We want our own radio-controlled, battery-driven chassis on two rubber tracks. We'd sell it to firms that build farm and site robots. They put their sprayer, mower or sensor frame on top and drill their own fixings, so they need a clear flat bed of at least 800 x 550 mm, no more than 550 mm off the ground. Reckon on 200 a year. Mid-priced: they will compare quotes, but a breakdown in a field costs them more than the last few percent.

It has to carry 300 kg on level ground, do at least 2 km/h and turn on the spot fully loaded on a concrete yard. Empty, it should climb 30 degrees, and it must stay put on that slope when the power goes. Keep it under 820 mm wide for gates, under 1,600 mm long and under 260 kg, with at least 130 mm of clearance between the tracks. Our customers' equipment is 48 V, and they plan around 2.4 kW of drive power in all. An hour's work per charge is enough.

It lives outdoors in rain, mud and dust. People work next to it, so I want a stop they can hit on the machine. It must also stop if the radio drops out, and never restart by itself. It has to charge without being opened up, and must not drive off while on the charger. A customer should be able to change a track in the field with hand tools, and to move a dead machine out of the way.

# The design

**What the ground and the load ask**

I budget 200 kg for the machine, but the parts add up to nearer 230 kg, so I calculate with 230. With 300 kg on the bed that is 530 kg, or 5.2 kN.

The hardest drive case is the loaded spot turn. I take friction as 0.9 and the track on the ground as 0.7 m, a little more than the 0.6 m between the end rollers. The turning moment is 0.9 x 5,200 x 0.7 / 4 = 820 N m. Tracks 540 mm apart must each pull 1.5 kN for that, plus about 0.13 kN of rolling drag. At the track's cord radius of 126 mm this is about 210 N m a side. Climbing 30 degrees empty needs 230 x 9.81 x 0.5 = 1.13 kN plus about 0.1 kN of drag, so 1.2 kN for both tracks together.

**Two drives in a 340 mm gap**

Two 200 mm tracks in a 740 mm machine leave 340 mm between them. A motor with its brake is 239 mm long. Set across the machine, it leaves 101 mm for reducer and coupling, so the motors must lie lengthwise behind right-angle reducers.

Side by side at one end, their 160 mm flanges would take 320 mm. Three gaps of under 7 mm would remain, next to moving tracks that carry stones. I put one reducer on the centre line at each end, with the motors pointing to the middle and the battery between them. The left running gear is then the right one turned half a turn, so one set of parts and jigs serves both.

The price is that the tracks behave differently. Driving forwards, the right track carries its pull round the idler and the left one does not.

**Torque from motor to track**

Each 1.2 kW motor gives 7.6 N m at 1,500 rpm. Through a 30:1 worm at 75% efficiency that is 7.6 x 30 x 0.75 = 171 N m, which I limit to 160 N m continuous and 300 N m for seconds. Eleven teeth at 72 mm pitch move 792 mm a turn, so 50 rpm gives 2.38 km/h.

A worm passes only about half its torque from rest: 15.2 x 30 x 0.5 = 228 N m at double current. That is barely above the spot turn's 210 N m.

I do not trust the worm to hold a slope. A spring-applied 8 N m brake on each motor gives 240 N m at the sprocket, or 1.9 kN a track. A lever frees it by hand during assembly, and must be back before the deck plate goes on.

A dead machine is wound along with a ratchet. On the motor's tail, the hexagon for it would lie between motor and battery, out of reach until the deck plate and its load are off. So it sits on the worm's other end, which comes out through a seal at the front of the machine for the right track and at the rear for the left. The ratchet turns it against the brake, so nothing has to be released and the machine still holds on a slope. Swinging the loaded machine round one held track on concrete takes 210 / (30 x 0.5) + 8 = 22 N m, or 73 N on a 300 mm ratchet. In driving the hexagon turns at 1,500 rpm, so a steel cover with a rubber plug encloses it. The isolator must be off before the plug comes out.

**Carrying the sprocket**

At peak the track pulls 300 / 0.126 = 2.4 kN. With 1 kN of set tension in each run, the sprocket sees 4.4 kN. Hung from the reducer alone, 214 mm beyond its hub, that would put about 610 MPa into a 25 mm shaft.

A self-aligning UCF206 unit beside the sprocket cuts the overhang to 44 mm. The shaft is 42CrMo4, 30 mm under bearing and sprocket. The unit sits on an 8 mm S355 plate that stands on the cross member and the beam end. A welded tie joins the plate to the reducer bracket, so that the two supports stay in line.

**Idler, horns and changing a track**

The idler runs between the track's guide horns. Its rim is 44 mm wide, 42 mm flat, over windows 22 mm wide, so it bears on 10 mm of unbroken belt on each side. At peak the pressure is 3,400 / (111 x 20) = 1.5 MPa. I allow about 2 MPa for the rubber.

A spring tensioner would have to resist up to 6.8 kN when the drive pull comes round the idler. I use an M16 rod and nut on a welded abutment instead. The fork's square slider moves 20 mm out for wear and 45 mm in for changing a track. That gives an estimated 86 mm of slack, against up to 83 mm to lift the horns over the wheel.

**Rollers and frame**

At walking pace, rigid rollers do without the pivots of a sprung bogie. Each side has three bottom stations and one carrier station, each with two 130 mm wheels outside the horns on a 20 mm dead axle. If one bottom wheel takes a whole side's 2.6 kN, the axle bends at 2,600 x 32.5 / 785 = 108 MPa. Every wheel has two 6204 bearings in grease between lip seals, which run on stainless sleeves.

The chassis is two 60 x 60 x 3 beams in S235 joined by two 100 x 50 x 3 cross members in S355. The battery tray between the cross members is 4 mm S355 and doubles as a skid plate.

**A low bed with the electrics on top**

Four posts carry a frame of 30 x 50 x 2 tube and a 3 mm deck plate, 620 x 1,200 mm, with its top at 470 mm. Under the deck, the 195 mm control box and its plugs would have to clear a reducer casing that reaches 334 mm, and the bed would rise to at least 580 mm. So the box stands on the front of the deck, and 918 x 620 mm stays free behind it.

The controller lies on an aluminium plate that leads its heat through the box floor into the deck.

**Processes for 200 machines a year**

- **Frame:** sawn tube and laser-cut or folded plate, welded in jigs and painted afterwards. This needs no special tooling beyond the jigs and asks for square cuts and plain outlines.
- **Wheels:** sand-cast ductile iron, with 2 degrees of draft and 3 mm radii, machined on treads and bores. The sprocket's teeth stay as cast. There are 3,200 roller wheels a year, enough to pay for patterns.
- **Axles and shafts:** turned, and ground where bearings sit.
- **Bought:** tracks, reducers, motors with brakes, bearings, seals, battery, controller, radio receiver and switches.

**Stopping, charging and leads**

The stop button has two contacts. One breaks the feed of the contactor and brakes. The other breaks their return and that of the speed commands, so one stuck contact cannot defeat it. The receiver's enable relay is in the feed too. A start relay needs the transmitter's start key after any stop.

The interlock plug caps the charge socket in the box's front wall. With it removed for charging, the start relay cannot pull in. Leads from the rear run in clips under the deck frame. Six sealed plugs beneath the box join it to the harness, and none of them fits another's socket.

**Assembly and service**

The drives go on the painted chassis first, with their shafts pushed in from outside, then the roller wheels and the forks. The tracks follow with the forks drawn in. Then come the deck frame, battery, deck plate and box.

To reach the battery, one unplugs the box and lifts off the deck plate with whatever the customer has mounted on it. Charging needs no access, but 300 kg that slips can crush someone. So the manual asks for fixings that undo from above, and for heavy equipment to be hoisted off by its own frame before the plate is lifted. The hazard stays open: either the battery gets a way out that leaves the load in place, or the buyer must agree to the hoisting.

**Check against the brief**

- **Width, at most 820 mm:** met, 740.
- **Length, at most 1,600 mm:** met, 1,380, or 1,420 with both idlers fully out.
- **Bed height, at most 550 mm:** met, 470, or 477 over the screw heads.
- **Clear bed, 800 x 550 mm:** met, 918 x 585 between the screw heads. The 3 mm plate alone is weak under point loads, so heavy frames should land on the rails, and the load allowed on a fixing between them must still be worked out. The battery's handle ends 7.5 mm below the plate, so the area above the pack must be marked against drilling.
- **Clearance, 130 mm:** met, 148 under the reducer bolts.
- **Mass, at most 260 kg:** about 230 by estimate; to be weighed.
- **Payload, 300 kg:** to be tested; the sums above cover only the drive and the axles. Deck frame, posts and cross members have yet to be calculated.
- **Speed, 2 km/h:** met, 2.38 at rated motor speed.
- **48 V and 2.4 kW:** met, two motors of 1.2 kW.
- **Loaded spot turn on concrete:** to be tested. It exceeds the continuous rating and has under 10% in hand from rest, so the machine steers best while rolling. If it stalls from rest, it needs motors and a controller with more starting torque.
- **30 degree climb, empty:** met for pull, 2.5 kN against 1.2; grip is to be tested.
- **Holding that slope without power:** met for brake torque, 3.8 kN against 1.13.
- **One hour per charge:** to be tested. The pack holds 48 x 30 = 1,440 Wh, so the average draw must stay below 1.4 kW.
- **Rain, mud and dust:** to be tested. The motors are IP54 and must not be pressure-washed.
- **Stop, radio loss and no self-restart:** provided in the circuit, to be tested on stands. The only button is at the rear, about 100 mm inside the track ends, so people at the front and sides cannot hit it. Buttons within their reach must be added to the same circuit.
- **Charging closed, no driving on charge:** met for the socket, which is in the box's outer wall; the interlock is to be tested with the stop circuit.
- **Track change by hand:** to be tested, with about 3 mm of slack to spare. Should that prove too little, the fork needs a longer inward stroke. The horn gap and window width must be confirmed with the track's supplier before the patterns are cut.
- **Moving a dead machine:** to be tested. Both hexagons are reached from outside with the load on, and 22 N m is within a hand ratchet's reach. It is slow: 5 m takes about 190 turns a side.
- **Mid-range price:** not costed; quotes for bought units and castings are needed before release.
- **Few breakdowns:** not shown; the lives of reducers and bearings must be calculated.

design.py (build123d, millimetres) builds the pieces and their assembly, and ends with product, the parts list, where each made piece names the folder of its shop programs. Its other words: bodies: what moves as one, the first standing still; joins: how the copies of a body hold; joints: a tree, each at 0 in the pose drawn; stops: copies that meet at the end of a range; couples: gears, screws, belts and cables; followers: pushed along until they touch; rolls: how it runs on the floor; cables: drawn only; order: each copy with the way it comes from, and how far; show: about six seconds of the product at work; along: threaded on before the wire is fixed; carries: the load of its use; yearly: how many are made in a year; spec: the ratings, loads, sizes and flows of such a product; drives: what moves each axis; tools: tool points with their payload. Part 1 of 3:

FILE: design.py
"""Radio-controlled carrier on two rubber tracks. The box end is the front (+y).

The running gear is one side unit built twice: the right one has its sprocket in front,
and the left one is the same unit turned half a turn about the upright axis.
"""
from functools import cache
from math import acos, atan2, cos, degrees, hypot, pi, radians, sin, tan

from build123d import *


EDGE_BREAK = 0.3  # on the cut edges that a hand meets, where the piece is too large to be tumbled

# ---- Rubber track, 200 x 72 x 41
TRACK_X, TRACK_W, PITCH, LINKS = 270, 200, 72, 41
BELT_T, BELT_EDGE_T, BELT_FLAT_W = 24, 15, 152
CORD = 15  # from the running face to the steel cords
LUG_H, LUG_W, LUG_X = 20, 75, 56  # height, width at the top, middle of each row
LUG_FOOT_W, LUG_FOOT_OUT = 85, 1
LUG_TOP, LUG_FOOT, LUG_POINT, LUG_STAGGER = 14, 34, 22, 10
SIPES, SIPE_PITCH, SIPE_W, SIPE_DEPTH = 8, 8, 2, 1  # fine grooves in the top of each lug
WINDOW_W, WINDOW_L, WINDOW_MOUTH = 22, 28, 56
IDLER_PATH = 13  # unbroken belt between the windows and each row of horns, on which the idler runs
HORN_GAP, HORN_W, HORN_L, HORN_H = WINDOW_W + 2 * IDLER_PATH, 10, 30, 24  # each pair is forged in one with its steel core
HORN_PLAY = 2  # on each side of the idler
LINK_PHASE = -13  # where a link sits on the sprocket, degrees up from straight ahead

# ---- Wheel centres of the right side
WHEEL_R, END_R = 65, 111  # roller wheels; idler and the track's seat on the sprocket
SPROCKET_Y, SPROCKET_Z = 535, 232
IDLER_Y, IDLER_Z = -535, 224
ROLLER_YS, ROLLER_Z = (-290, 10, 310), LUG_H + BELT_T + WHEEL_R
CARRIER_Y, CARRIER_Z = 10, 274

# ---- Welded chassis
BEAM, BEAM_WALL, TUBE_R = 60, 3, 6
BEAM_Y0, BEAM_Y1, BEAM_Z0 = -335, 350, 150
BEAM_Z1, BEAM_X0 = BEAM_Z0 + BEAM, TRACK_X - BEAM / 2
BEAM_END_T = 8
BEAM_CAP, BEAM_CAP_T, BEAM_DRAIN_R = 57, 3, 6  # closes the beam toward the idler
CROSS_W, CROSS_H, CROSS_WALL, CROSS_Y = 100, 50, 3, 170
CROSS_Z1 = BEAM_Z0 + CROSS_H
PLATE_X1, PLATE_T, PLATE_SIDE, PLATE_TAIL_H, PLATE_HOLE = 208, 8, 120, 25, 48  # bearing plate
PLATE_X0, PLATE_Y0 = PLATE_X1 - PLATE_T, CROSS_Y - CROSS_W / 2 + TUBE_R + 2
BRACKET_T, BRACKET_GAP, BRACKET_FOOT, BRACKET_R, AXLE_HOLE = 6, 32, 80, 22, 20.5
POST, POST_WALL, POST_X, POST_Y = 40, 3, 130, 195
POST_PLATE_W, POST_PLATE_L, POST_PLATE_T, POST_BOLTS = 54, 110, 5, 76
SHELF_W, SHELF_H, SHELF_T, SHELF_R, SHELF_NOSE = 176, 45, 4, 5, 76  # reducer bracket
SHELF_L = SPROCKET_Y + SHELF_NOSE - CROSS_Y - CROSS_W / 2
SHELF_SLOT = 4  # for lining the reducer up
SHELF_WINDOW = (190, 100, 130)  # length, width, place
TIE_Y, TIE_T, TIE_ROOT_H, TIE_H = 440, 6, 32, 72  # joins the reducer bracket to the bearing plate

# ---- Tensioner
GUIDE_L, GUIDE_WALL, GUIDE_R, GUIDE_Z = 160, 5, 8, BEAM_Z1 + BEAM / 2
SLIDER_TUBE, SLIDER_WALL, SLIDER_L = 50, 4, 179
SLIDER_PLAY = 0.5  # milled off two faces of the slider, which runs greased in the guide
SLIDER = SLIDER_TUBE - SLIDER_PLAY
SLIDE_IN, SLIDE_OUT = 45, 20  # inward to free the track's horns, outward to take up wear
HEAD_Y, HEAD_T, HEAD_W, HEAD_Z0, HEAD_Z1 = -385, 20, 90, 155, 280
FORK_T, FORK_H, FORK_GAP = 8, 64, 52  # the arms are jigged 0.5 wider, and the axle nuts draw them in
PLUG, PLUG_T, PLUG_SINK = SLIDER - 2 * SLIDER_WALL, 20, 3  # closes the slider's end
PLUG_Y = HEAD_Y + SLIDER_L - PLUG_SINK
STOP_Y, STOP_HEAD, STOP_SLOT_W = -270, 13, 13.5  # stop screw in the slider's inboard wall, and its slot
STOP_SCREW, STOP_PITCH = 8, 1.25
ABUTMENT_Y, ABUTMENT_T, ABUTMENT_H, ABUTMENT_W = -132, 10, 56, 56
GUSSET_L, GUSSET_H, GUSSET_GAP = 58, 52, 32
ROD_D, ROD_L, ROD_PITCH, NUT_T, JAM_NUT_T = 16, 140, 2, 14.8, 8
NUT_BACK = ABUTMENT_Y - NUT_T - 2 * JAM_NUT_T - PLUG_Y  # free thread behind the nuts

# ---- Bearings and seals of the wheels
BEARING_D, BEARING_OD, BEARING_W, BEARING_LAND = 20, 47, 14, 28.6  # 6204-2RS
BEARING_SEAT = BEARING_OD - 0.02  # N7
CLIP_T, CLIP_GROOVE_D, CLIP_GROOVE_W = 1.75, 49.5, 1.85  # DIN 472 47
SEAL_D, SEAL_OD, SEAL_W, SEAL_JACKET = 30, 40, 7, 0.2  # the rubber jacket is so much larger than its seat, DIN 3760
SLEEVE_L, SLEEVE_BORE, SLEEVE_CHAMFER, SPACER_OD = 12, 20.2, 1, 30
AXLE_D, AXLE_THREAD, AXLE_PITCH, AXLE_RELIEF_D, AXLE_RELIEF_W = 19.99, 16, 2, 13, 4
AXLE_SEAT, AXLE_L = 144, 200
IDLER_AXLE_SEAT, IDLER_AXLE_L = 64, 120
LEAD_IN, SHAFT_CHAMFER, THREAD_CHAMFER = 0.5, 1, 1.5

# ---- Cast wheels
DRAFT, CAST_R, RIBS, RIB_T, RIB_END_R, RIM_CHAMFER = 2, 3, 3, 5, 2, 1
HUB_R, HUB_L, HUB_SHOULDER = 29, 46, 7.5
WHEEL_RIM_T, WHEEL_RIM_Z0, WHEEL_WEB = 4.5, 10, (20, 25)
WHEEL_X = BRACKET_GAP / 2 + BRACKET_T + SLEEVE_L - HUB_SHOULDER
IDLER_W, IDLER_RIM_T, IDLER_WEB_T, IDLER_HUB_L = HORN_GAP - 2 * HORN_PLAY, 5, 5, 48
IDLER_OVER_RIBS = 24
TEETH, TOOTH_W, TIP_R, ROOT_R, TIP_ROUND, ROOT_ROUND = 11, 18, 132, 110, 14, 20
SPROCKET_RIM_R, SPROCKET_WEB_T, SPROCKET_HUB_R, SPROCKET_HUB_OUT = 98, 7, 28, 38
SPROCKET_RIM_W, SPROCKET_RIM_T = 40, 5  # the rim under the teeth runs between the track's horns

# ---- Reducer, NMRV 063, 30:1
RATIO, CENTRES = 30, 63
CASE_W, CASE_HALF, CASE_TOP, CASE_RIM, CHEEK_X = 103, 72, 102, 8, 31
FOOT_X, FOOT_Y, FOOT_HOLE = 85, 100, 8.5
OUTPUT_L, OUTPUT_D, OUTPUT_BORE = 112, 45, 25
WORM_D, WORM_WHEEL_D = 28.5, 97.5  # pitch circles
INPUT_Y, INPUT_FLANGE_D, INPUT_PCD, INPUT_SPIGOT, INPUT_FLANGE_T = 95, 160, 130, 110, 12  # IEC B5 160 flange
END_CAP_D = 58
TAIL_D, TAIL_OUT = 20, 3  # the worm's tail runs out through the end cap
WINDING_HEX, WINDING_HEX_L, WINDING_HOLE = 12, 12, 24  # on the worm's tail, under a cover with a rubber plug
WINDING_COVER_D, WINDING_COVER_L, WINDING_COVER_T = 66, 21, 2

# ---- Drive shaft; it runs in the reducer and in one self-aligning UCF206 unit beside the sprocket
UCF_SIDE, UCF_BOLTS, UCF_HOLE, UCF_FLANGE, UCF_HUB, UCF_MIDDLE, UCF_H = 108, 83, 12, 14, 31, 18, 40.2
UCF_BORE, UCF_SEAT, UCF_RING_W, UCF_RING_D, UCF_RING_L = 30, 62, 19, 39.7, 38.1
SPROCKET_HUB_IN = TRACK_X - (PLATE_X1 + UCF_H)
SHAFT_D, SEAT_D = 24.98, 29.99  # in the reducer; under bearing and sprocket
COLLAR_D, COLLAR_L, COLLAR_CONE = 36, 10, 15
END_DRAW = 1  # the shaft ends inside the hub, so the end screw clamps hub and inner ring on the collar
SHAFT_L = OUTPUT_L / 2 + TRACK_X + SPROCKET_HUB_OUT - END_DRAW
COLLAR_Z = OUTPUT_L / 2 + PLATE_X1 + UCF_H - UCF_RING_L
KEY_W, KEY_H, KEY_L, LONG_KEY_L, KEY_SINK, KEY_RISE = 8, 7, 50, 70, 4, 3.3  # DIN 6885
SHORT_KEY_X, LONG_KEY_X, SPROCKET_KEY_X = -27, 37, 278
END_SCREW, END_PITCH, END_THREAD_L, END_DRILL_L = 12, 1.75, 26, 33
END_WASHER_D, END_WASHER_BORE, END_WASHER_T = 46, 13, 8

# ---- Motor, 48 V 1.2 kW with brake
MOTOR_D, MOTOR_BORE, MOTOR_FLANGE_T, MOTOR_L, MOTOR_SHIELD_T, BRAKE_L = 110, 100, 10, 185, 14, 54
MOTOR_SHAFT_D, MOTOR_SHAFT_L, STATOR_Z, STATOR_L, ROTOR_D = 19, 40, 42, 96, 57
MOTOR_LEADS_Z = 150
RELEASE_AT, RELEASE_PIN, RELEASE_L = (-18, 33), 8, 40  # quarter-turn hand release of the brake

# ---- Deck
DECK_W, DECK_L, DECK_Z, DECK_T, DECK_R = 620, 1200, 470, 3, 2
RAIL_W, RAIL_H, RAIL_WALL, RAIL_R, RAIL_CAP_T = 30, 50, 2, 3, 3
RAIL_Z1 = DECK_Z - DECK_T
RAIL_Z0 = RAIL_Z1 - RAIL_H
RAIL_X, RAIL_Y = (DECK_W - RAIL_W) / 2, (DECK_L - RAIL_W) / 2
RAIL_L, CROSSBAR_L = DECK_L - 2 * RAIL_CAP_T, DECK_W - 2 * RAIL_W
BEARER_X, BEARER_L = 100, 2 * POST_Y - RAIL_W  # the battery lifts out between the two bearers
POST_L = RAIL_Z0 - 2 * POST_PLATE_T - CROSS_Z1
SIDE_SCREW_YS, SIDE_SCREW_X, FRONT_SCREW_X, CROSSBAR_NUT_X = (-588, 0, 588), 300, 133, 64
DECK_SCREWS = [(h * SIDE_SCREW_X, y) for h in (1, -1) for y in SIDE_SCREW_YS] + [(h * FRONT_SCREW_X, RAIL_Y) for h in (1, -1)]
RIVET_HOLE, RIVET_SINK, M6_CLEAR = 9, 10, 7  # flush M6 blind rivet nuts
PANEL_W, PANEL_Y, PANEL_Z0, PANEL_T, PANEL_FLANGE = 244, -548, 348, 3, 50
BUTTON_X, ISOLATOR_X, SWITCH_Z, SWITCH_HOLE = 51, -67, 377, 22.3

# ---- Battery between the motors; two straps press it on foam pads in a welded tray
BATTERY_W, BATTERY_L, BATTERY_H, BATTERY_PLAY, PACK_SOCKET_Z = 160, 220, 255, 0.8, 208
PACK_FUSES_Y, PACK_FUSE_SCREWS = -84, 66
TRAY_T, TRAY_R, TRAY_L, TRAY_LIP_H, TRAY_Z = 4, 5, 2 * CROSS_Y - CROSS_W, 34, BEAM_Z0 + TUBE_R
PAD_W, PAD_L, PAD_T, PAD_FITTED, PAD_X = 20, 200, 12, 8.5, 65
STRAP_X, STRAP_W, STRAP_L, STRAP_T, STRAP_R, STRAP_BOLT_Y = 55, 30, 324, 2, 4, 145
BATTERY_Z = TRAY_Z + TRAY_T + PAD_FITTED
STRAP_H = BATTERY_Z + BATTERY_H - CROSS_Z1

# ---- Control box
BOX_W, BOX_L, BOX_H, BOX_Y, BOX_T = 262, 240, 195.5, 455, 1.5
LID_W, LID_L, LID_T, LID_R, LID_SCREWS = 296, 274, 2, 2, (280, 222)
GASKET_W, GASKET_T, GASKET_FITTED = 8, 4, 2.5  # four tapped standoffs stop the lid at this height
LID_Z = DECK_Z + BOX_H + GASKET_FITTED
BOX_SCREWS = [(h * 112, y) for y in (-85, 10, 98) for h in (1, -1)]  # from the box's middle; the first four also hold the equipment plate
BATTERY_SHELL, MOTOR_SHELL, SIGNAL_SHELL, STOP_SHELL, CHARGE_SHELL, GLAND_D = 36, 30, 16, 12, 21, 12
FLOOR_SOCKETS = {"Battery": (0, 52, BATTERY_SHELL), "Right motor": (82, 52, MOTOR_SHELL), "Left motor": (-82, 52, MOTOR_SHELL),
                 "Right signal": (48, 92, SIGNAL_SHELL), "Left signal": (-48, 92, SIGNAL_SHELL), "Stop": (0, 98, STOP_SHELL)}  # x, y, shell; no plug fits another's socket
GLAND_WAY, CHARGE_WAY = (85, 176), (55, 60)  # in the front wall
PANEL_PLAY, SOCKET_ROOM = 0.4, 10  # over the shell: in the box, and in the deck plate
SOCKET_NOSE, SOCKET_TAIL, PLUG_RING, ELBOW, ELBOW_L = 13, 16, 17, 20, 22  # from the panel's outer face
CLINCH_M6_HOLE, STUD_HOLE, STANDOFF_HOLE, LID_STANDOFF_HOLE = 8.7, 5, 4.2, 7.1
RECEIVER_AT, RECEIVER_L, RECEIVER_W, RECEIVER_H, RECEIVER_SEAM = (-54, 8), 158, 74, 54, 28
RECEIVER_SCREWS, RECEIVER_FOOT, RECEIVER_FOOT_D, RECEIVER_GASKET_T = (110, 40), 4, 14, 6
RECEIVER_GLAND_D, RECEIVER_GLAND_L, RECEIVER_WAY = 15, 16, 17  # its cable gland reaches down through the lid

# ---- Equipment plate: the controller lies on its foot, and the rest hangs on its leg (seen from the front)
MOUNT_W, MOUNT_Y0, MOUNT_Y1, MOUNT_H, MOUNT_T, MOUNT_R = 246, -113, 30, 182, 3, 4
CONTROLLER_W, CONTROLLER_L, CONTROLLER_T, CONTROLLER_Y, CONTROLLER_STUDS = 200, 130, 34, -35, (186, 100)
CONTACTOR_AT, CONTACTOR_STUDS = (-52, 150), 66
CONVERTER_AT, CONVERTER_STUDS = (-52, 86), 72
FUSE_AT, FUSE_STUDS = (6, 142), 54
BOARD_AT, BOARD_W, BOARD_L, BOARD_T, BOARD_R, BOARD_STANDOFF = (62, 113), 76, 130, 1.6, 2, 12
BOARD_PLUGS = {"supply": (-20, 52), "stop": (17, 54), "receiver": (28, 27), "interlock": (18, 2), "contactor": (-28, 32), "right brake": (-28, -22), "left brake": (-28, -42), "controller": (8, -57)}
BOARD_HOLES = [(h * 33, y) for h in (1, -1) for y in (-60, 0, 60)]
FOOT_STUDS = [(h * CONTROLLER_STUDS[0] / 2, CONTROLLER_Y + v * CONTROLLER_STUDS[1] / 2) for h in (1, -1) for v in (1, -1)]
LEG_STUDS = [(x + h * dx / 2, y + h * dy / 2) for (x, y), dx, dy in ((CONTACTOR_AT, CONTACTOR_STUDS, 0), (CONVERTER_AT, CONVERTER_STUDS, 0), (FUSE_AT, 0, FUSE_STUDS)) for h in (1, -1)]
LEG_STANDOFFS = [(BOARD_AT[0] + x, BOARD_AT[1] + y) for x, y in BOARD_HOLES]

UP = (Align.CENTER, Align.CENTER, Align.MIN)
DOWN = (Align.CENTER, Align.CENTER, Align.MAX)
X, Y, Z = Vector(1, 0, 0), Vector(0, 1, 0), Vector(0, 0, 1)


# ======================================================================== shared features
def frame(origin, z, x):
    return Location(Plane(origin=origin, x_dir=x, z_dir=z))


def outline(points, rounds=None):
    """A face through the points; rounds gives a radius for some of them, by their number."""
    with BuildSketch() as face:
        with BuildLine():
            Polyline(*points, close=True)
        make_face()
        for k, radius in (rounds or {}).items():
            fillet(face.vertices().sort_by_distance((*points[k], 0))[0], radius)
    return face.sketch


def turned(points, rounds=None):
    """A solid of revolution about Z from (radius, z) points."""
    section = outline(points, rounds)
    with BuildPart() as part:
        with BuildSketch(Plane.XZ):
            add(section)
        revolve(axis=Axis.Z)
    return part.part


def ring(bore, outside, length, edge=0, z=0):
    with BuildPart() as part:
        with BuildSketch(Plane.XY.offset(z)):
            Circle(outside / 2)
            Circle(bore / 2, mode=Mode.SUBTRACT)
        extrude(amount=length)
        if edge:
            chamfer(part.edges().filter_by(GeomType.CIRCLE), edge)
    return part.part


def tube(w, h, wall, radius, length, top=(), under=(), d=RIVET_HOLE, sink=RIVET_SINK):
    """Hollow section along Z, with countersunk holes at the given (x, z) through its +Y and -Y walls."""
    with BuildPart() as part:
        with BuildSketch():
            RectangleRounded(w, h, radius)
            RectangleRounded(w - 2 * wall, h - 2 * wall, radius - wall, mode=Mode.SUBTRACT)
        extrude(amount=length)
        if top or under:
            with Locations(*[frame((x, side * h / 2, z), Y * side, X) for side, holes in ((1, top), (-1, under)) for x, z in holes]):
                CounterSinkHole(d / 2, sink / 2, h / 2, 90)
    return part.part


def folded(points, t, radius):
    """Section of a bent sheet: points run along one face, the sheet lies on their left, and all bends are square."""
    ways = [(Vector(*b) - Vector(*a)).normalized() for a, b in zip(points, points[1:])]
    lefts = [Vector(-w.Y, w.X) * t for w in ways]
    shifts = [lefts[0], *(a + b for a, b in zip(lefts, lefts[1:])), lefts[-1]]
    other = [(p[0] + s.X, p[1] + s.Y) for p, s in zip(points, shifts)]
    rounds, last = {}, 2 * len(points) - 1
    for k, (a, b) in enumerate(zip(ways, ways[1:]), 1):
        rounds[k], rounds[last - k] = (radius + t, radius) if a.cross(b).Z > 0 else (radius, radius + t)
    return outline([*points, *other[::-1]], rounds)


def end_edges(part, axis, *ends):
    """The edges of the faces that lie furthest along the axis (-1) or against it (0)."""
    return [edge for end in ends for face in part.faces().filter_by(axis).group_by(axis)[end] for edge in face.edges()]


def rim_edges(part):
    """The outline of a flat piece, on both faces."""
    return [edge for face in part.faces().filter_by(Plane.XY) for edge in face.outer_wire().edges()]


# ======================================================================== track
def track_wraps():
    """(y, z, radius, from, to) of each wheel that bends the track; angles of the outward normal."""
    wheels = [(SPROCKET_Y, SPROCKET_Z, END_R), (IDLER_Y, IDLER_Z, END_R), (ROLLER_YS[0], ROLLER_Z, WHEEL_R), (ROLLER_YS[-1], ROLLER_Z, WHEEL_R)]
    leave = [(atan2(b[1] - a[1], b[0] - a[0]) - acos((a[2] - b[2]) / hypot(b[0] - a[0], b[1] - a[1]))) % (2 * pi) for a, b in zip(wheels, wheels[1:] + wheels[:1])]
    return [(*w, start, end) for w, start, end in zip(wheels, [leave[-1] - 2 * pi, *leave[:-1]], leave)]


def on_wrap(wrap, angle, out):
    return Vector(wrap[0] + (wrap[2] + out) * cos(angle), wrap[1] + (wrap[2] + out) * sin(angle))


def track_loop(out):
    wraps = track_wraps()
    with BuildSketch() as loop:
        with BuildLine():
            for a, b in zip(wraps, wraps[1:] + wraps[:1]):
                ThreePointArc(on_wrap(a, a[3], out), on_wrap(a, (a[3] + a[4]) / 2, out), on_wrap(a, a[4], out))
                Line(on_wrap(a, a[4], out), on_wrap(b, b[3], out))
        make_face()
    return loop.sketch


def link_places(shift):
    """A frame on the cord line at each link, moved on by shift: x across, z outward."""
    wraps = track_wraps()
    runs = [(a, (a[2] + CORD) * (a[4] - a[3]), (on_wrap(b, b[3], 0) - on_wrap(a, a[4], 0)).length) for a, b in zip(wraps, wraps[1:] + wraps[:1])]
    length = sum(arc + straight for _, arc, straight in runs)
    places = []
    for k in range(LINKS):
        s = ((radians(LINK_PHASE) - wraps[0][3]) * (END_R + CORD) + k * length / LINKS + shift) % length
        for wrap, arc, straight in runs:
            if s <= arc + straight:
                angle = wrap[3] + min(s, arc) / (wrap[2] + CORD)
                p = on_wrap(wrap, angle, CORD) + Vector(-sin(angle), cos(angle)) * max(s - arc, 0)
                places.append(frame((0, p.X, p.Y), (0, cos(angle), sin(angle)), X))
                break
            s -= arc + straight
    return places


def chevron(width, thick):
    back, front = -(LUG_POINT + thick) / 2, (thick - LUG_POINT) / 2
    return outline([(-width / 2, back), (0, back + LUG_POINT), (width / 2, back), (width / 2, front), (0, front + LUG_POINT), (-width / 2, front)])


@cache
def make_track():
    tread = BELT_T - CORD
    with BuildPart() as lug:
        with BuildSketch(Plane(origin=(LUG_FOOT_OUT, 0, tread - 6))):
            add(chevron(LUG_FOOT_W, LUG_FOOT + 6))
        with BuildSketch(Plane.XY.offset(tread + LUG_H)):
            add(chevron(LUG_W, LUG_TOP))
        loft(ruled=True)
        with BuildSketch(Plane.XZ):
            with Locations((0, tread + LUG_H)):
                with GridLocations(SIPE_PITCH, 0, SIPES, 1):
                    Polygon((-SIPE_W, SIPE_DEPTH), (0, -SIPE_DEPTH), (SIPE_W, SIPE_DEPTH), align=None)
        extrude(amount=PITCH / 2, both=True, mode=Mode.SUBTRACT)
    with BuildPart() as horn:
        with BuildSketch(Plane.XY.offset(2 - CORD)):
            Rectangle(HORN_W, HORN_L)
        with BuildSketch(Plane.XY.offset(-CORD - HORN_H)):
            Rectangle(HORN_W / 2, HORN_L / 2)
        loft(ruled=True)
    with BuildPart() as window:  # a sprocket tooth enters here, between two steel cores
        with BuildSketch(Plane.XY.offset(-CORD - 4)):
            Rectangle(WINDOW_W, WINDOW_MOUTH + 3)
        with BuildSketch(Plane.XY.offset(tread + 1)):
            Rectangle(WINDOW_W, WINDOW_L)
        loft(ruled=True)
    with BuildPart() as track:
        with BuildSketch(Plane.YZ):
            add(track_loop(BELT_T))
        extrude(amount=TRACK_W / 2, both=True)
        for x, out in ((-TRACK_W, BELT_T - BELT_EDGE_T), (-BELT_FLAT_W, 0), (BELT_FLAT_W, 0), (TRACK_W, BELT_T - BELT_EDGE_T)):
            with BuildSketch(Plane.YZ.offset(x / 2)):
                add(track_loop(out))
        loft(ruled=True, mode=Mode.SUBTRACT)
        with Locations(*link_places(PITCH / 2)):
            add(window.part, mode=Mode.SUBTRACT)
        with Locations(*[p * Pos(LUG_X, 0) for p in link_places(-LUG_STAGGER)], *[p * Pos(-LUG_X, 0) * Rot(0, 0, 180) for p in link_places(LUG_STAGGER)]):
            add(lug.part)
        with Locations(*[p * Pos(h * (HORN_GAP + HORN_W) / 2, 0) for p in link_places(0) for h in (1, -1)]):
            add(horn.part)
        split(bisect_by=Plane.XY)  # the floor flattens the lugs under the rollers
    return track.part


# ======================================================================== chassis
@cache
def make_track_beam():
    return tube(BEAM, BEAM, BEAM_WALL, TUBE_R, BEAM_Y1 - BEAM_Y0)


@cache
def make_beam_cap():
    with BuildPart() as part:
        with BuildSketch():
            RectangleRounded(BEAM_CAP, BEAM_CAP, 4.5)
            with Locations((0, -BEAM_CAP / 2)):
                Circle(BEAM_DRAIN_R, mode=Mode.SUBTRACT)
        extrude(amount=BEAM_CAP_T)
    return part.part


STRAP_HOLES = [(STRAP_BOLT_Y - CROSS_Y, BEAM_X0 + h * STRAP_X) for h in (1, -1)]


@cache
def make_cross_member():
    return tube(CROSS_W, CROSS_H, CROSS_WALL, TUBE_R, 2 * BEAM_X0, STRAP_HOLES)


@cache
def make_deck_post():
    return tube(POST, POST, POST_WALL, TUBE_R, POST_L)


STOP_SLOT_Z = STOP_Y - BEAM_Y0 + (SLIDE_IN - SLIDE_OUT) / 2
STOP_SLOT_RUN = SLIDE_IN + SLIDE_OUT - (STOP_SLOT_W - STOP_HEAD)


@cache
def make_guide_tube():
    with BuildPart() as part:
        add(tube(BEAM, BEAM, GUIDE_WALL, GUIDE_R, GUIDE_L))  # bought with its inner seam removed
        with BuildSketch(Plane(origin=(0, 0, STOP_SLOT_Z), x_dir=Z, z_dir=X)):
            SlotCenterToCenter(STOP_SLOT_RUN, STOP_SLOT_W)  # the head of the M8 stop screw runs here, and grease goes in
        extrude(amount=BEAM, mode=Mode.SUBTRACT)
    return part.part


@cache
def make_beam_end():
    """Closes the beam, and props the bearing plate from below and from the side."""
    side, ledge, face, tip = BEAM / 2 - 2, CROSS_Z1 - BEAM_Z0 - BEAM / 2, PLATE_X1 - TRACK_X, PLATE_X0 - 8 - TRACK_X
    points = [(side, -side), (side, side), (0, side), (face + 6, ledge + 68), (face, ledge + 68), (face, ledge), (tip, ledge), (tip, ledge - 16), (-side - 4, ledge - 28), (-side, -side)]
    with BuildPart() as part:
        with BuildSketch():
            add(outline(points, {0: 4, 1: 4, 2: 10, 7: 4, 8: 4}))
        extrude(amount=BEAM_END_T)
    return part.part


@cache
def make_bearing_plate():
    """Stands on the cross member and the beam end, and reaches out to the sprocket."""
    half, low, prop, tail = PLATE_SIDE / 2, CROSS_Z1 - SPROCKET_Z, BEAM_Y1 - SPROCKET_Y, PLATE_Y0 - SPROCKET_Y
    points = [(half, -half), (half, half), (prop, half), (tail, low + PLATE_TAIL_H), (tail, low), (-half - 40, low), (-half, -half)]
    with BuildPart() as part:
        with BuildSketch():
            add(outline(points, {0: 18, 1: 18, 2: 60, 3: 6, 5: 30, 6: 12}))
            Circle(PLATE_HOLE / 2, mode=Mode.SUBTRACT)
            with GridLocations(UCF_BOLTS, UCF_BOLTS, 2, 2):  # UCF206 bolt square; the play in these holes lines the shaft up with the reducer
                Circle(11 / 2, mode=Mode.SUBTRACT)
        extrude(amount=PLATE_T)
    return part.part


def axle_bracket(reach):
    with BuildPart() as part:
        with BuildSketch():
            with BuildLine():
                angle = atan2(-reach, BRACKET_FOOT / 2) + acos(BRACKET_R / hypot(reach, BRACKET_FOOT / 2))
                x, y = BRACKET_R * cos(angle), BRACKET_R * sin(angle)
                Polyline((-x, y), (-BRACKET_FOOT / 2, -reach), (BRACKET_FOOT / 2, -reach), (x, y))
                ThreePointArc((x, y), (0, BRACKET_R), (-x, y))
            make_face()
            Circle(AXLE_HOLE / 2, mode=Mode.SUBTRACT)
        extrude(amount=BRACKET_T)
    return part.part


@cache
def make_roller_bracket():
    return axle_bracket(BEAM_Z0 - ROLLER_Z)


@cache
def make_carrier_bracket():
    return axle_bracket(CARRIER_Z - BEAM_Z1)


@cache
def make_abutment():
    with BuildPart() as part:
        with BuildSketch():
            add(outline([(-ABUTMENT_W / 2, 0), (ABUTMENT_W / 2, 0), (ABUTMENT_W / 2, ABUTMENT_H), (-ABUTMENT_W / 2, ABUTMENT_H)], {2: 5, 3: 5}))
            with Locations((0, BEAM / 2)):
                Circle(17.5 / 2, mode=Mode.SUBTRACT)
        extrude(amount=ABUTMENT_T)
    return part.part


@cache
def make_gusset():
    with BuildPart() as part:
        with BuildSketch():
            add(outline([(6, 0), (GUSSET_L, 0), (GUSSET_L, 5), (5, GUSSET_H), (0, GUSSET_H), (0, 6)]))  # the heel clears the abutment's weld
        extrude(amount=BRACKET_T)
    return part.part


@cache
def make_post_plate():
    with BuildPart() as part:
        with BuildSketch():
            RectangleRounded(POST_PLATE_W, POST_PLATE_L, 8)
            with Locations((0, -POST_BOLTS / 2), (0, 0), (0, POST_BOLTS / 2)):  # two M8 bolts; the middle hole vents the post
                Circle(9 / 2, mode=Mode.SUBTRACT)
        extrude(amount=POST_PLATE_T)
    return part.part


SHELF_BOLTS = [(h * FOOT_X / 2, SHELF_L - SHELF_NOSE + v * FOOT_Y / 2) for h in (1, -1) for v in (1, -1)]  # NMRV 063 feet


def reducer_bracket_blank():
    half = SHELF_W / 2
    with BuildPart() as part:
        with BuildSketch(Plane.XZ):
            add(folded([(-half, SHELF_H), (-half, 0), (half, 0), (half, SHELF_H)], SHELF_T, SHELF_R))
        extrude(amount=-SHELF_L)
        with BuildSketch():
            with Locations(*SHELF_BOLTS):
                SlotCenterToCenter(SHELF_SLOT, 9, rotation=90)
            with Locations((0, SHELF_WINDOW[2])):
                RectangleRounded(SHELF_WINDOW[1], SHELF_WINDOW[0], 25)
        extrude(amount=SHELF_T, mode=Mode.SUBTRACT)
    return part.part


@cache
def make_reducer_bracket():
    with BuildPart() as part:
        add(reducer_bracket_blank())
        window = [edge for face in part.faces().filter_by(Plane.XY) for wire in face.inner_wires() if wire.length > SHELF_WINDOW[0] for edge in wire.edges()]
        flanges = ShapeList(end_edges(part, Axis.Z, -1)).filter_by(Axis.Y)
        chamfer(window + flanges + end_edges(part, Axis.Y, -1), EDGE_BREAK)  # the welded end stays square
    return part.part


SHELF_Z = SPROCKET_Z - CASE_HALF - SHELF_T


@cache
def make_drive_tie():
    """Props the bearing plate sideways and the reducer bracket upright, so that the two stay in line under load."""
    span, root = PLATE_X0 - SHELF_W / 2, SHELF_Z + SHELF_H - 2 - CROSS_Z1
    with BuildPart() as part:
        with BuildSketch():
            add(outline([(0, root - TIE_ROOT_H), (span, 0), (span, TIE_H), (0, root)]))
        extrude(amount=TIE_T)
    return part.part


# ======================================================================== idler fork
@cache
def make_fork_head():
    with BuildPart() as part:
        with BuildSketch():
            RectangleRounded(HEAD_W, HEAD_Z1 - HEAD_Z0, 4)
        extrude(amount=HEAD_T)
    return part.part


@cache
def make_fork_arm():
    reach, half = HEAD_Y - HEAD_T - IDLER_Y, FORK_H / 2
    with BuildPart() as part:
        with BuildSketch():
            with BuildLine():
                Polyline((0, -half), (reach, -half), (reach, half), (0, half))
                ThreePointArc((0, half), (-half, 0), (0, -half))
            make_face()
            Circle(AXLE_HOLE / 2, mode=Mode.SUBTRACT)
        extrude(amount=FORK_T)
    return part.part


SLIDER_CENTRE, STOP_HOLE_Z = (-SLIDER_PLAY / 2, SLIDER_PLAY / 2), STOP_Y - HEAD_Y


@cache
def make_fork_slider():
    with BuildPart() as part:
        with Locations(SLIDER_CENTRE):
            add(tube(SLIDER_TUBE, SLIDER_TUBE, SLIDER_WALL, TUBE_R, SLIDER_L))
        Box(SLIDER, SLIDER, SLIDER_L, align=UP, mode=Mode.INTERSECT)
        with Locations(frame((SLIDER / 2, 0, STOP_HOLE_Z), X, Z)):  # also vents the slider while it is welded
            Hole(STOP_SCREW / 2, SLIDER / 2)
    return part.part


@cache
def make_fork_plug():
    with BuildPart() as part:
        with BuildSketch():
            RectangleRounded(PLUG, PLUG, 4)
            Circle(ROD_D / 2, mode=Mode.SUBTRACT)
        extrude(amount=PLUG_T)
    return part.part


# ======================================================================== wheels
def cast_disc(hub_r, hub, rim_r, outer_r, rim, web, hub_stock=0, rim_stock=0, rim_as_cast=False):
    """Hub, web and rim of a cast wheel; hub, rim and web are (from, to) along Z. The stock is the pattern's, for machining."""
    lean, parting, tread = tan(radians(DRAFT)), sum(web) / 2, outer_r + rim_stock
    halves = [[(0, h + way * hub_stock), (hub_r - lean * hub_stock, h + way * hub_stock), (hub_r + lean * abs(h - w), w), (rim_r - lean * abs(r - w), w),
               (rim_r + lean * rim_stock, r + way * rim_stock), (tread, r + way * rim_stock)] for way, h, r, w in zip((-1, 1), hub, rim, web)]
    crown = [(tread + lean * (rim[1] - parting), parting)] if rim_stock or rim_as_cast else []
    points = halves[0] + crown + halves[1][::-1]
    return turned(points, dict.fromkeys((2, 3, len(points) - 4, len(points) - 3), CAST_R))


def cast_rib(start, end, web, top):
    foot = web - 0.3  # the rib's fillets run into the web
    half = RIB_T / 2 + tan(radians(DRAFT)) * (top - foot)
    toe = half + CAST_R + 1
    points = [(-toe, foot - 1), (toe, foot - 1), (toe, foot), (half, foot), (RIB_T / 2, top), (-RIB_T / 2, top), (-half, foot), (-toe, foot)]
    with BuildPart() as rib:
        with BuildSketch(Plane.YZ.offset(start)):
            add(outline(points, {3: CAST_R, 4: 1.5, 5: 1.5, 6: CAST_R}))
        extrude(amount=end - start)
    return rib.part


def rib_ends(part):
    """Where the ribs run into hub and rim."""
    return [e for e in part.edges() if e.geom_type not in (GeomType.LINE, GeomType.CIRCLE)]


def bearing_bore(z0, z1, shoulder):
    """Seal seat, shoulder, seat for two 6204 bearings, circlip groove and second seal seat, with lead-ins."""
    small, large, groove, clip = SEAL_OD / 2, BEARING_SEAT / 2, CLIP_GROOVE_D / 2, shoulder + 2 * BEARING_W
    return turned([(0, z0), (small + LEAD_IN, z0), (small, z0 + LEAD_IN), (small, shoulder), (large, shoulder), (large, clip), (groove, clip), (groove, clip + CLIP_GROOVE_W),
                   (large, clip + CLIP_GROOVE_W), (large, z1 - LEAD_IN), (large + LEAD_IN, z1), (0, z1)])


WHEEL_HUB, WHEEL_RIM = (0, HUB_L), (WHEEL_RIM_Z0, HUB_L)
IDLER_HUB, IDLER_RIM, IDLER_WEB = [(-w / 2, w / 2) for w in (IDLER_HUB_L, IDLER_W, IDLER_WEB_T)]


def roller_casting(stock=0):
    with BuildPart() as part:
        add(cast_disc(HUB_R, WHEEL_HUB, WHEEL_R - WHEEL_RIM_T, WHEEL_R, WHEEL_RIM, WHEEL_WEB, stock, stock))
        with PolarLocations(0, RIBS):
            add(cast_rib(HUB_R - 3, WHEEL_R - 3, WHEEL_WEB[1], HUB_L - 4))
        fillet(rib_ends(part), RIB_END_R)
    return part.part


@cache
def make_roller_wheel():
    with BuildPart() as part:
        add(roller_casting())
        chamfer(part.edges().filter_by(GeomType.CIRCLE).group_by(SortBy.RADIUS)[-1], RIM_CHAMFER)
        add(bearing_bore(*WHEEL_HUB, HUB_SHOULDER), mode=Mode.SUBTRACT)
    return part.part


def idler_casting(stock=0):
    with BuildPart() as part:
        add(cast_disc(HUB_R, IDLER_HUB, END_R - IDLER_RIM_T, END_R, IDLER_RIM, IDLER_WEB, stock, stock))
        with PolarLocations(0, RIBS):
            with Locations(Location(), Rot(180, 0, 0)):  # ribs on both faces
                add(cast_rib(HUB_R - 3, END_R - 4, IDLER_WEB[1], IDLER_OVER_RIBS / 2))
    return part.part


@cache
def make_idler():
    with BuildPart() as part:
        add(idler_casting())
        chamfer(part.edges().filter_by(GeomType.CIRCLE).group_by(SortBy.RADIUS)[-1], RIM_CHAMFER)
        add(bearing_bore(*IDLER_HUB, -BEARING_W), mode=Mode.SUBTRACT)
    return part.part


def sprocket_teeth():
    """A root lies on +X; round tips and roots are joined by straight flanks."""
    step = 360 / TEETH
    root, tip = Vector(ROOT_R + ROOT_ROUND, 0), Vector(TIP_R - TIP_ROUND, 0).rotate(Axis.Z, step / 2)
    normal = (tip - root).normalized().rotate(Axis.Z, degrees(acos((ROOT_ROUND + TIP_ROUND) / (tip - root).length)))
    foot, neck = root + normal * ROOT_ROUND, tip - normal * TIP_ROUND
    flip = lambda p: Vector(p.X, -p.Y)
    with BuildSketch() as teeth:
        with BuildLine():
            for k in range(TEETH):
                at = lambda p, turn=0: p.rotate(Axis.Z, (k + turn) * step)
                ThreePointArc(at(flip(foot)), at(Vector(ROOT_R, 0)), at(foot))
                Line(at(foot), at(neck))
                ThreePointArc(at(neck), at(Vector(TIP_R, 0), 0.5), at(flip(neck), 1))
                Line(at(flip(neck), 1), at(flip(foot), 1))
        make_face()
    return teeth.sketch


def sprocket_casting(stock=0):
    hub, rim, web = (-SPROCKET_HUB_IN, SPROCKET_HUB_OUT), (-SPROCKET_RIM_W / 2, SPROCKET_RIM_W / 2), (-SPROCKET_WEB_T / 2, SPROCKET_WEB_T / 2)
    with BuildPart() as part:
        with BuildSketch():
            add(sprocket_teeth())
            Circle(SPROCKET_RIM_R + 4, mode=Mode.SUBTRACT)
        extrude(amount=TOOTH_W / 2, taper=DRAFT)
        mirror(about=Plane.XY)
        add(cast_disc(SPROCKET_HUB_R, hub, SPROCKET_RIM_R, SPROCKET_RIM_R + SPROCKET_RIM_T, rim, web, stock, rim_as_cast=True))
        cheeks = [face for face in part.faces().filter_by(Plane.XY) if len(face.edges()) > TEETH]
        fillet([edge for face in cheeks for edge in face.inner_wires().edges()], CAST_R)
    return part.part


@cache
def make_sprocket():
    bore, z0, z1 = UCF_BORE / 2, -SPROCKET_HUB_IN, SPROCKET_HUB_OUT
    with BuildPart() as part:
        add(sprocket_casting())
        add(turned([(0, z0), (bore + LEAD_IN, z0), (bore, z0 + LEAD_IN), (bore, z1 - LEAD_IN), (bore + LEAD_IN, z1), (0, z1)]), mode=Mode.SUBTRACT)
        Box(2 * (bore + KEY_RISE), KEY_W, 3 * z1, mode=Mode.SUBTRACT)  # two DIN 6885 keyways
    return part.part


def axle(seat, length):
    big, relief, thread = AXLE_D / 2, AXLE_RELIEF_D / 2, AXLE_THREAD / 2
    s, e = seat / 2, length / 2
    half = [(big, s - SHAFT_CHAMFER), (big - SHAFT_CHAMFER, s), (relief, s), (relief, s + AXLE_RELIEF_W), (thread, s + AXLE_RELIEF_W), (thread, e - THREAD_CHAMFER), (thread - THREAD_CHAMFER, e), (0, e)]
    return turned([(r, -z) for r, z in half[::-1]] + half)


@cache
def make_roller_axle():
    return axle(AXLE_SEAT, AXLE_L)


@cache
def make_idler_axle():
    return axle(IDLER_AXLE_SEAT, IDLER_AXLE_L)


@cache
def make_seal_sleeve():
    """Its chamfer leads the seal's lip on, and keeps its face on the bearing's inner ring."""
    with BuildPart() as part:
        add(ring(SLEEVE_BORE, SEAL_D, SLEEVE_L))
        chamfer(part.edges().filter_by(GeomType.CIRCLE).group_by(SortBy.RADIUS)[0], LEAD_IN)
        chamfer(part.edges().filter_by(GeomType.CIRCLE).group_by(SortBy.RADIUS)[-1], SLEEVE_CHAMFER)
    return part.part


@cache
def make_axle_spacer():
    return ring(AXLE_HOLE, SPACER_OD, BRACKET_GAP, LEAD_IN)


@cache
def make_end_washer():
    return ring(END_WASHER_BORE, END_WASHER_D, END_WASHER_T, LEAD_IN)


def key_seat(x, bore, turn=0):
    """The floor of a keyway, x from the reducer's middle."""
    return Rot(0, 0, turn) * frame((bore / 2 - KEY_SINK, 0, OUTPUT_L / 2 + x), X, Z)


SHORT_KEYS = [key_seat(SHORT_KEY_X, OUTPUT_BORE), key_seat(SPROCKET_KEY_X, UCF_BORE), key_seat(SPROCKET_KEY_X, UCF_BORE, 180)]
LONG_KEY = key_seat(LONG_KEY_X, OUTPUT_BORE)


@cache
def make_drive_shaft():
    body, collar, seat, cone = SHAFT_D / 2, COLLAR_D / 2, SEAT_D / 2, COLLAR_Z - COLLAR_L
    with BuildPart() as part:
        add(turned([(0, 0), (body - SHAFT_CHAMFER, 0), (body, SHAFT_CHAMFER), (body, cone - COLLAR_CONE), (collar, cone), (collar, COLLAR_Z - LEAD_IN), (collar - LEAD_IN, COLLAR_Z),
                    (seat, COLLAR_Z), (seat, SHAFT_L - SHAFT_CHAMFER), (seat - SHAFT_CHAMFER, SHAFT_L), (0, SHAFT_L)], {7: LEAD_IN}))
        for seats, length in ((SHORT_KEYS, KEY_L), ([LONG_KEY], LONG_KEY_L)):  # DIN 6885 keyways
            with BuildSketch(*[Plane(seat) for seat in seats]):
                SlotOverall(length, KEY_W)
            extrude(amount=KEY_H, mode=Mode.SUBTRACT)
        with Locations((0, 0, SHAFT_L)):
            Hole(END_SCREW / 2, END_THREAD_L)
            Hole((END_SCREW - END_PITCH) / 2, END_DRILL_L)
    return part.part


# ======================================================================== deck
SIDE_RAIL_HOLES = [(RAIL_X - SIDE_SCREW_X, RAIL_L / 2 + y) for y in SIDE_SCREW_YS]
FRONT_RAIL_HOLES = [(0, CROSSBAR_L / 2 + h * FRONT_SCREW_X) for h in (1, -1)]
CROSSBAR_HOLES = [(0, CROSSBAR_L / 2 + h * CROSSBAR_NUT_X) for h in (1, -1)]
BEARER_HOLES = [(0, BEARER_L / 2)]


@cache
def make_side_rail():
    return tube(RAIL_W, RAIL_H, RAIL_WALL, RAIL_R, RAIL_L, SIDE_RAIL_HOLES)


@cache
def make_front_rail():
    return tube(RAIL_W, RAIL_H, RAIL_WALL, RAIL_R, CROSSBAR_L, FRONT_RAIL_HOLES)


@cache
def make_crossbar():
    return tube(RAIL_W, RAIL_H, RAIL_WALL, RAIL_R, CROSSBAR_L, CROSSBAR_HOLES)


@cache
def make_deck_bearer():
    return tube(RAIL_W, RAIL_H, RAIL_WALL, RAIL_R, BEARER_L, under=BEARER_HOLES)


@cache
def make_rail_cap():
    with BuildPart() as part:
        with BuildSketch():
            RectangleRounded(RAIL_W, RAIL_H, RAIL_R)
        extrude(amount=RAIL_CAP_T)
    return part.part


def deck_blank():
    with BuildPart() as part:
        with BuildSketch():
            RectangleRounded(DECK_W, DECK_L, DECK_R)
            with Locations(*DECK_SCREWS):
                Circle(M6_CLEAR / 2, mode=Mode.SUBTRACT)
            with Locations((0, BOX_Y)):
                with Locations(*BOX_SCREWS):
                    Circle(CLINCH_M6_HOLE / 2, mode=Mode.SUBTRACT)
                for x, y, shell in FLOOR_SOCKETS.values():
                    with Locations((x, y)):
                        Circle((shell + SOCKET_ROOM) / 2, mode=Mode.SUBTRACT)
        extrude(amount=DECK_T)
    return part.part


@cache
def make_deck_plate():
    with BuildPart() as part:
        add(deck_blank())
        chamfer(rim_edges(part), EDGE_BREAK)
    return part.part


PANEL_H = RAIL_Z0 - PANEL_Z0
PANEL_BOLTS = [(h * CROSSBAR_NUT_X, RAIL_Y + PANEL_Y) for h in (1, -1)]
PANEL_SWITCHES = [(x, RAIL_Z0 - SWITCH_Z) for x in (BUTTON_X, ISOLATOR_X)]


@cache
def make_switch_panel():
    """Lies flange down here: +Y is rearward and +Z is downward in the product."""
    with BuildPart() as part:
        with BuildSketch(Plane.YZ):
            add(folded([(-PANEL_T, PANEL_H), (-PANEL_T, 0), (PANEL_FLANGE, 0)], PANEL_T, PANEL_T))
        extrude(amount=PANEL_W / 2, both=True)
        with Locations(*PANEL_BOLTS):
            Cylinder(M6_CLEAR / 2, PANEL_T, align=UP, mode=Mode.SUBTRACT)
        with Locations(*[frame((x, 0, z), Y, X) for x, z in PANEL_SWITCHES]):
            Cylinder(SWITCH_HOLE / 2, PANEL_T, align=DOWN, mode=Mode.SUBTRACT)  # 22 mm panel devices
    return part.part


# ======================================================================== battery tray
STRAP_BOLTS = [(h * STRAP_X, v * STRAP_BOLT_Y) for v in (1, -1) for h in (1, -1)]
TRAY_DRAINS, TRAY_DRAIN_D = [(0, v * 95) for v in (1, -1)], 12


@cache
def make_battery_tray():
    """Also the skid plate: it bears the loaded machine on a stone without closing the gap to the pack."""
    lip = BATTERY_W / 2 + BATTERY_PLAY + TRAY_T
    with BuildPart() as part:
        with BuildSketch(Plane.XZ):
            add(folded([(-lip, TRAY_LIP_H), (-lip, 0), (lip, 0), (lip, TRAY_LIP_H)], TRAY_T, TRAY_R))
        extrude(amount=TRAY_L / 2, both=True)
        with Locations(*TRAY_DRAINS):
            Cylinder(TRAY_DRAIN_D / 2, TRAY_T, align=UP, mode=Mode.SUBTRACT)
    return part.part

@cache
def make_battery_pad():
    with BuildPart() as part:
        Box(PAD_W, PAD_L, PAD_T, align=UP)
    return part.part


@cache
def make_battery_strap():
    leg, end = BATTERY_L / 2 + BATTERY_PLAY, STRAP_L / 2
    with BuildPart() as part:
        with BuildSketch(Plane.YZ):
            add(folded([(-end, -STRAP_H), (-leg, -STRAP_H), (-leg, 0), (leg, 0), (leg, -STRAP_H), (end, -STRAP_H)], STRAP_T, STRAP_R))
        extrude(amount=STRAP_W / 2, both=True)
        with Locations((0, -STRAP_BOLT_Y), (0, STRAP_BOLT_Y)):
            Cylinder(M6_CLEAR / 2, STRAP_H, align=DOWN, mode=Mode.SUBTRACT)
    return part.part


# ======================================================================== control box
BOX_BODY_L, BOX_FLANGE = BOX_L - 2 * BOX_T, (LID_L - BOX_L) / 2
FLANGE_ROOT = (BOX_W / 2 + BOX_T, BOX_L / 2 + BOX_T)  # where the flanges are flat
LID_HOLES = [(h * LID_SCREWS[0] / 2, v * LID_SCREWS[1] / 2) for h in (1, -1) for v in (1, -1)]
RECEIVER_HOLES = [(h * RECEIVER_SCREWS[0] / 2, v * RECEIVER_SCREWS[1] / 2) for h in (1, -1) for v in (1, -1)]


def box_body_blank():
    half, rim, under = BOX_W / 2, LID_W / 2, BOX_H - BOX_T
    with BuildPart() as part:
        with BuildSketch(Plane.XZ):
            add(folded([(-rim, under), (-half, under), (-half, 0), (half, 0), (half, under), (rim, under)], BOX_T, BOX_T))
        extrude(amount=BOX_BODY_L / 2, both=True)
        with Locations(*[(h * (rim + FLANGE_ROOT[0]) / 2, 0, under) for h in (1, -1)]):  # the flanges run on and close the corners
            Box(rim - FLANGE_ROOT[0], LID_L, BOX_T, align=UP)
        with BuildSketch():
            with Locations(*BOX_SCREWS):
                Circle(M6_CLEAR / 2)
            with Locations(*LID_HOLES):
                Circle(LID_STANDOFF_HOLE / 2)
            for x, y, shell in FLOOR_SOCKETS.values():
                with Locations((x, y)):
                    Circle((shell + PANEL_PLAY) / 2)
        extrude(amount=BOX_H, mode=Mode.SUBTRACT)
    return part.part


@cache
def make_box_body():
    with BuildPart() as part:
        add(box_body_blank())
        chamfer(end_edges(part, Axis.X, 0, -1) + end_edges(part, Axis.Y, 0, -1), EDGE_BREAK)  # the flanges' rims
    return part.part


FRONT_WALL_HOLES = [(GLAND_WAY, GLAND_D + PANEL_PLAY), (CHARGE_WAY, CHARGE_SHELL + PANEL_PLAY)]


def box_wall_blank(holes):
    """Lies on its inner face here: +Y is upward and +Z outward in the product."""
    with BuildPart() as part:
        with BuildSketch(Plane.YZ):
            add(folded([(0, 0), (BOX_H, 0), (BOX_H, BOX_T + BOX_FLANGE)], BOX_T, BOX_T))
        extrude(amount=BOX_W / 2, both=True)
        with Locations((0, BOX_H - BOX_T / 2, 2 * BOX_T)):  # the flange reaches to the body's flanges, less a gap for the weld
            Box(2 * FLANGE_ROOT[0] - 0.6, BOX_T, BOX_FLANGE - BOX_T, align=UP)
        for (x, y), d in holes:
            with Locations((-x, y)):
                Cylinder(d / 2, BOX_T, align=UP, mode=Mode.SUBTRACT)
    return part.part


def box_wall(holes):
    with BuildPart() as part:
        add(box_wall_blank(holes))
        corners = part.edges().filter_by(Axis.Y).filter_by_position(Axis.Z, BOX_T, BOX_T).group_by(SortBy.LENGTH)[-1]
        chamfer(end_edges(part, Axis.Z, -1) + corners, EDGE_BREAK)  # the flange's rim and the box's upright corners
    return part.part


@cache
def make_box_front_wall():
    return box_wall(FRONT_WALL_HOLES)


@cache
def make_box_rear_wall():
    return box_wall([])


def lid_blank():
    with BuildPart() as part:
        with BuildSketch():
            RectangleRounded(LID_W, LID_L, LID_R)
            with Locations(*LID_HOLES):
                Circle(5.5 / 2, mode=Mode.SUBTRACT)
            with Locations(RECEIVER_AT):
                Circle(RECEIVER_WAY / 2, mode=Mode.SUBTRACT)
                with Locations(*RECEIVER_HOLES):
                    Circle(4.5 / 2, mode=Mode.SUBTRACT)
        extrude(amount=LID_T)
    return part.part


@cache
def make_box_lid():
    with BuildPart() as part:
        add(lid_blank())
        chamfer(rim_edges(part), EDGE_BREAK)
    return part.part


@cache
def make_lid_gasket():
    with BuildPart() as part:
        with BuildSketch():
            RectangleRounded(*[2 * (root + GASKET_W) for root in FLANGE_ROOT], 2 + GASKET_W)
            with Locations(*LID_HOLES):
                Circle(15 / 2)
                Circle((LID_STANDOFF_HOLE + PANEL_PLAY) / 2, mode=Mode.SUBTRACT)
            RectangleRounded(*[2 * root for root in FLANGE_ROOT], 2, mode=Mode.SUBTRACT)
        extrude(amount=GASKET_T)
    return part.part


@cache
def make_receiver_gasket():
    """Seals the lead's hole and the four screw holes in the lid."""
    with BuildPart() as part:
        with BuildSketch():
            RectangleRounded(RECEIVER_L - 8, RECEIVER_W - 8, 6)
            Circle(RECEIVER_WAY / 2, mode=Mode.SUBTRACT)
            with Locations(*RECEIVER_HOLES):
                Circle(RECEIVER_FOOT_D / 2 + 0.5, mode=Mode.SUBTRACT)
        extrude(amount=RECEIVER_GASKET_T)
    return part.part


MOUNT_LEG = frame((0, MOUNT_Y0, 0), Y, -X)


@cache
def make_equipment_plate():
    """Its foot is laid in thermal paste, and leads the controller's heat through the box's floor into the deck plate."""
    with BuildPart() as part:
        with BuildSketch(Plane.YZ):
            add(folded([(MOUNT_Y0, MOUNT_H), (MOUNT_Y0, 0), (MOUNT_Y1, 0)], MOUNT_T, MOUNT_R))
        extrude(amount=MOUNT_W / 2, both=True)
        for plane, spots, d in ((Plane.XY, BOX_SCREWS[:4], M6_CLEAR), (Plane.XY, FOOT_STUDS, STUD_HOLE), (Plane(MOUNT_LEG), LEG_STUDS, STUD_HOLE), (Plane(MOUNT_LEG), LEG_STANDOFFS, STANDOFF_HOLE)):
            with BuildSketch(plane):
                with Locations(*spots):
                    Circle(d / 2)
            extrude(amount=MOUNT_T, mode=Mode.SUBTRACT)
    return part.part


@cache
def make_interface_board():
    with BuildPart() as part:
        with BuildSketch():
            RectangleRounded(BOARD_W, BOARD_L, BOARD_R)
            with Locations(*BOARD_HOLES):
                Circle(3.2 / 2, mode=Mode.SUBTRACT)
        extrude(amount=BOARD_T)
    return part.part


# ======================================================================== bought: worm reducer
# Origin on the output axis, which is X; the worm lies along Y above it, and the motor is at +Y.
WORM_AXIS = frame((0, 0, CENTRES), Y, X)
OUTPUT_AXIS = frame((0, 0, 0), X, Z)
WHEEL_ROOM_R, OUTPUT_BEARING_Z, OUTPUT_SEAL_Z, SIDE_FACE = 54, 24, 44, 53
TAIL_BEARING_Z, INPUT_BEARING_Z, INPUT_SEAL_Z = -63, 54, 74
SIDE_BOSS = [(65 / 2, SIDE_FACE + 2), (65 / 2, OUTPUT_SEAL_Z - 4), (75 / 2, OUTPUT_SEAL_Z - 4), (75 / 2, OUTPUT_BEARING_Z)]


def side_face_holes():
    with BuildPart() as holes:  # M8 on a 95 circle
        with BuildSketch(Plane.XY.offset(SIDE_FACE)):
            with PolarLocations(95 / 2, 8):
                Circle(6.8 / 2)
        extrude(amount=-12)
    return holes.part


@cache
def make_reducer_housing():
    height, middle = CASE_HALF + CASE_TOP, (CASE_TOP - CASE_HALF) / 2
    rear = Plane(origin=(0, -CASE_HALF, 0), x_dir=X, z_dir=-Y)
    with BuildPart() as cheek:
        with BuildSketch(Plane.YZ.offset(CHEEK_X)):
            with Locations((0, middle)):
                RectangleRounded(2 * CASE_HALF, height, 4)
        extrude(amount=CASE_W / 2 - CHEEK_X)
        with BuildSketch(Plane.YZ.offset(FOOT_X / 2 - 6.7)):
            with Locations((0, middle)):
                RectangleRounded(2 * (CASE_HALF - CASE_RIM), height - 2 * CASE_RIM, 3)
            with Locations((0, middle)):
                Rectangle(5, height, mode=Mode.SUBTRACT)
            Rectangle(2 * CASE_HALF, 5, mode=Mode.SUBTRACT)
        extrude(amount=CASE_W / 2, mode=Mode.SUBTRACT)
        with BuildSketch(Plane.XY.offset(-CASE_HALF)) as feet:
            with Locations((FOOT_X / 2, -FOOT_Y / 2), (FOOT_X / 2, FOOT_Y / 2)):
                Circle(FOOT_HOLE / 2)
        extrude(amount=CASE_RIM, mode=Mode.SUBTRACT)
        with BuildSketch(Plane.XY.offset(CASE_TOP)):
            add(feet.sketch_local)
        extrude(amount=-CASE_RIM, mode=Mode.SUBTRACT)
        with BuildSketch(rear):
            with Locations((FOOT_X / 2, 80), (FOOT_X / 2, -50)):
                Circle(FOOT_HOLE / 2)
        extrude(amount=-CASE_RIM, mode=Mode.SUBTRACT)
        with BuildSketch(rear):  # cored pockets beside the foot holes
            with Locations(*[(FOOT_X / 2, z + v * 11) for z in (80, -50) for v in (1, -1)]):
                SlotOverall(11, 4)
        extrude(amount=-4, mode=Mode.SUBTRACT)
    with BuildPart() as part:
        with BuildSketch(Plane.YZ):  # oil bath
            Circle(WHEEL_ROOM_R + 6)
            with Locations((0, (CASE_TOP - 6) / 2)):
                Rectangle(2 * CASE_HALF - 14, CASE_TOP - 6)
        extrude(amount=CHEEK_X, both=True)
        add(cheek.part)
        add(cheek.part.mirror(Plane.YZ))
        with Locations(OUTPUT_AXIS):
            Cylinder(WHEEL_ROOM_R + 3, 2 * SIDE_FACE)
        with Locations(WORM_AXIS):
            Cylinder(34, 2 * CASE_HALF)
        with BuildSketch(rear):  # bosses round the end cap, and the pad for the name plate
            with Locations((0, CENTRES)):
                with GridLocations(52, 52, 2, 2):
                    Circle(7)
            with Locations((0, 3)):
                RectangleRounded(42, 32, 2)
            with Locations((0, 24)):
                Circle(7)
        extrude(amount=-16)
        with BuildSketch(rear):
            with Locations((0, CENTRES)):
                with GridLocations(52, 52, 2, 2):
                    Circle(5 / 2)
            with Locations((0, 24)):
                Circle(3)
        extrude(amount=-6, mode=Mode.SUBTRACT)
        with BuildSketch(rear):
            with Locations((0, 2)):
                Rectangle(34, 24)
        extrude(amount=-1.5, mode=Mode.SUBTRACT)
        for x in range(-20, 21, 8):  # cooling fins under the wheel and over the worm
            with BuildSketch(Plane.YZ.offset(x - 1.5)):
                with Locations((0, -39)):
                    RectangleRounded(2 * CASE_HALF - 2, 56, 6)
                with Locations((0, CASE_TOP - 7)):
                    RectangleRounded(2 * CASE_HALF - 2, 12, 2)
            extrude(amount=3)
        room = [(0, -SIDE_FACE), (65 / 2, -SIDE_FACE), *[(r, -z) for r, z in SIDE_BOSS[1:]], (WHEEL_ROOM_R, -OUTPUT_BEARING_Z), (WHEEL_ROOM_R, SIDE_FACE), (0, SIDE_FACE)]
        with Locations(OUTPUT_AXIS):
            add(turned(room), mode=Mode.SUBTRACT)
            add(side_face_holes().mirror(Plane.XY), mode=Mode.SUBTRACT)
        with Locations(WORM_AXIS):
            add(turned([(0, -CASE_HALF), (END_CAP_D / 2, -CASE_HALF), (END_CAP_D / 2, -CASE_HALF + 7), (26, -CASE_HALF + 7), (26, TAIL_BEARING_Z + 15), (23, TAIL_BEARING_Z + 15),
                        (23, INPUT_BEARING_Z), (31, INPUT_BEARING_Z), (31, CASE_HALF), (0, CASE_HALF)]), mode=Mode.SUBTRACT)
    return part.part
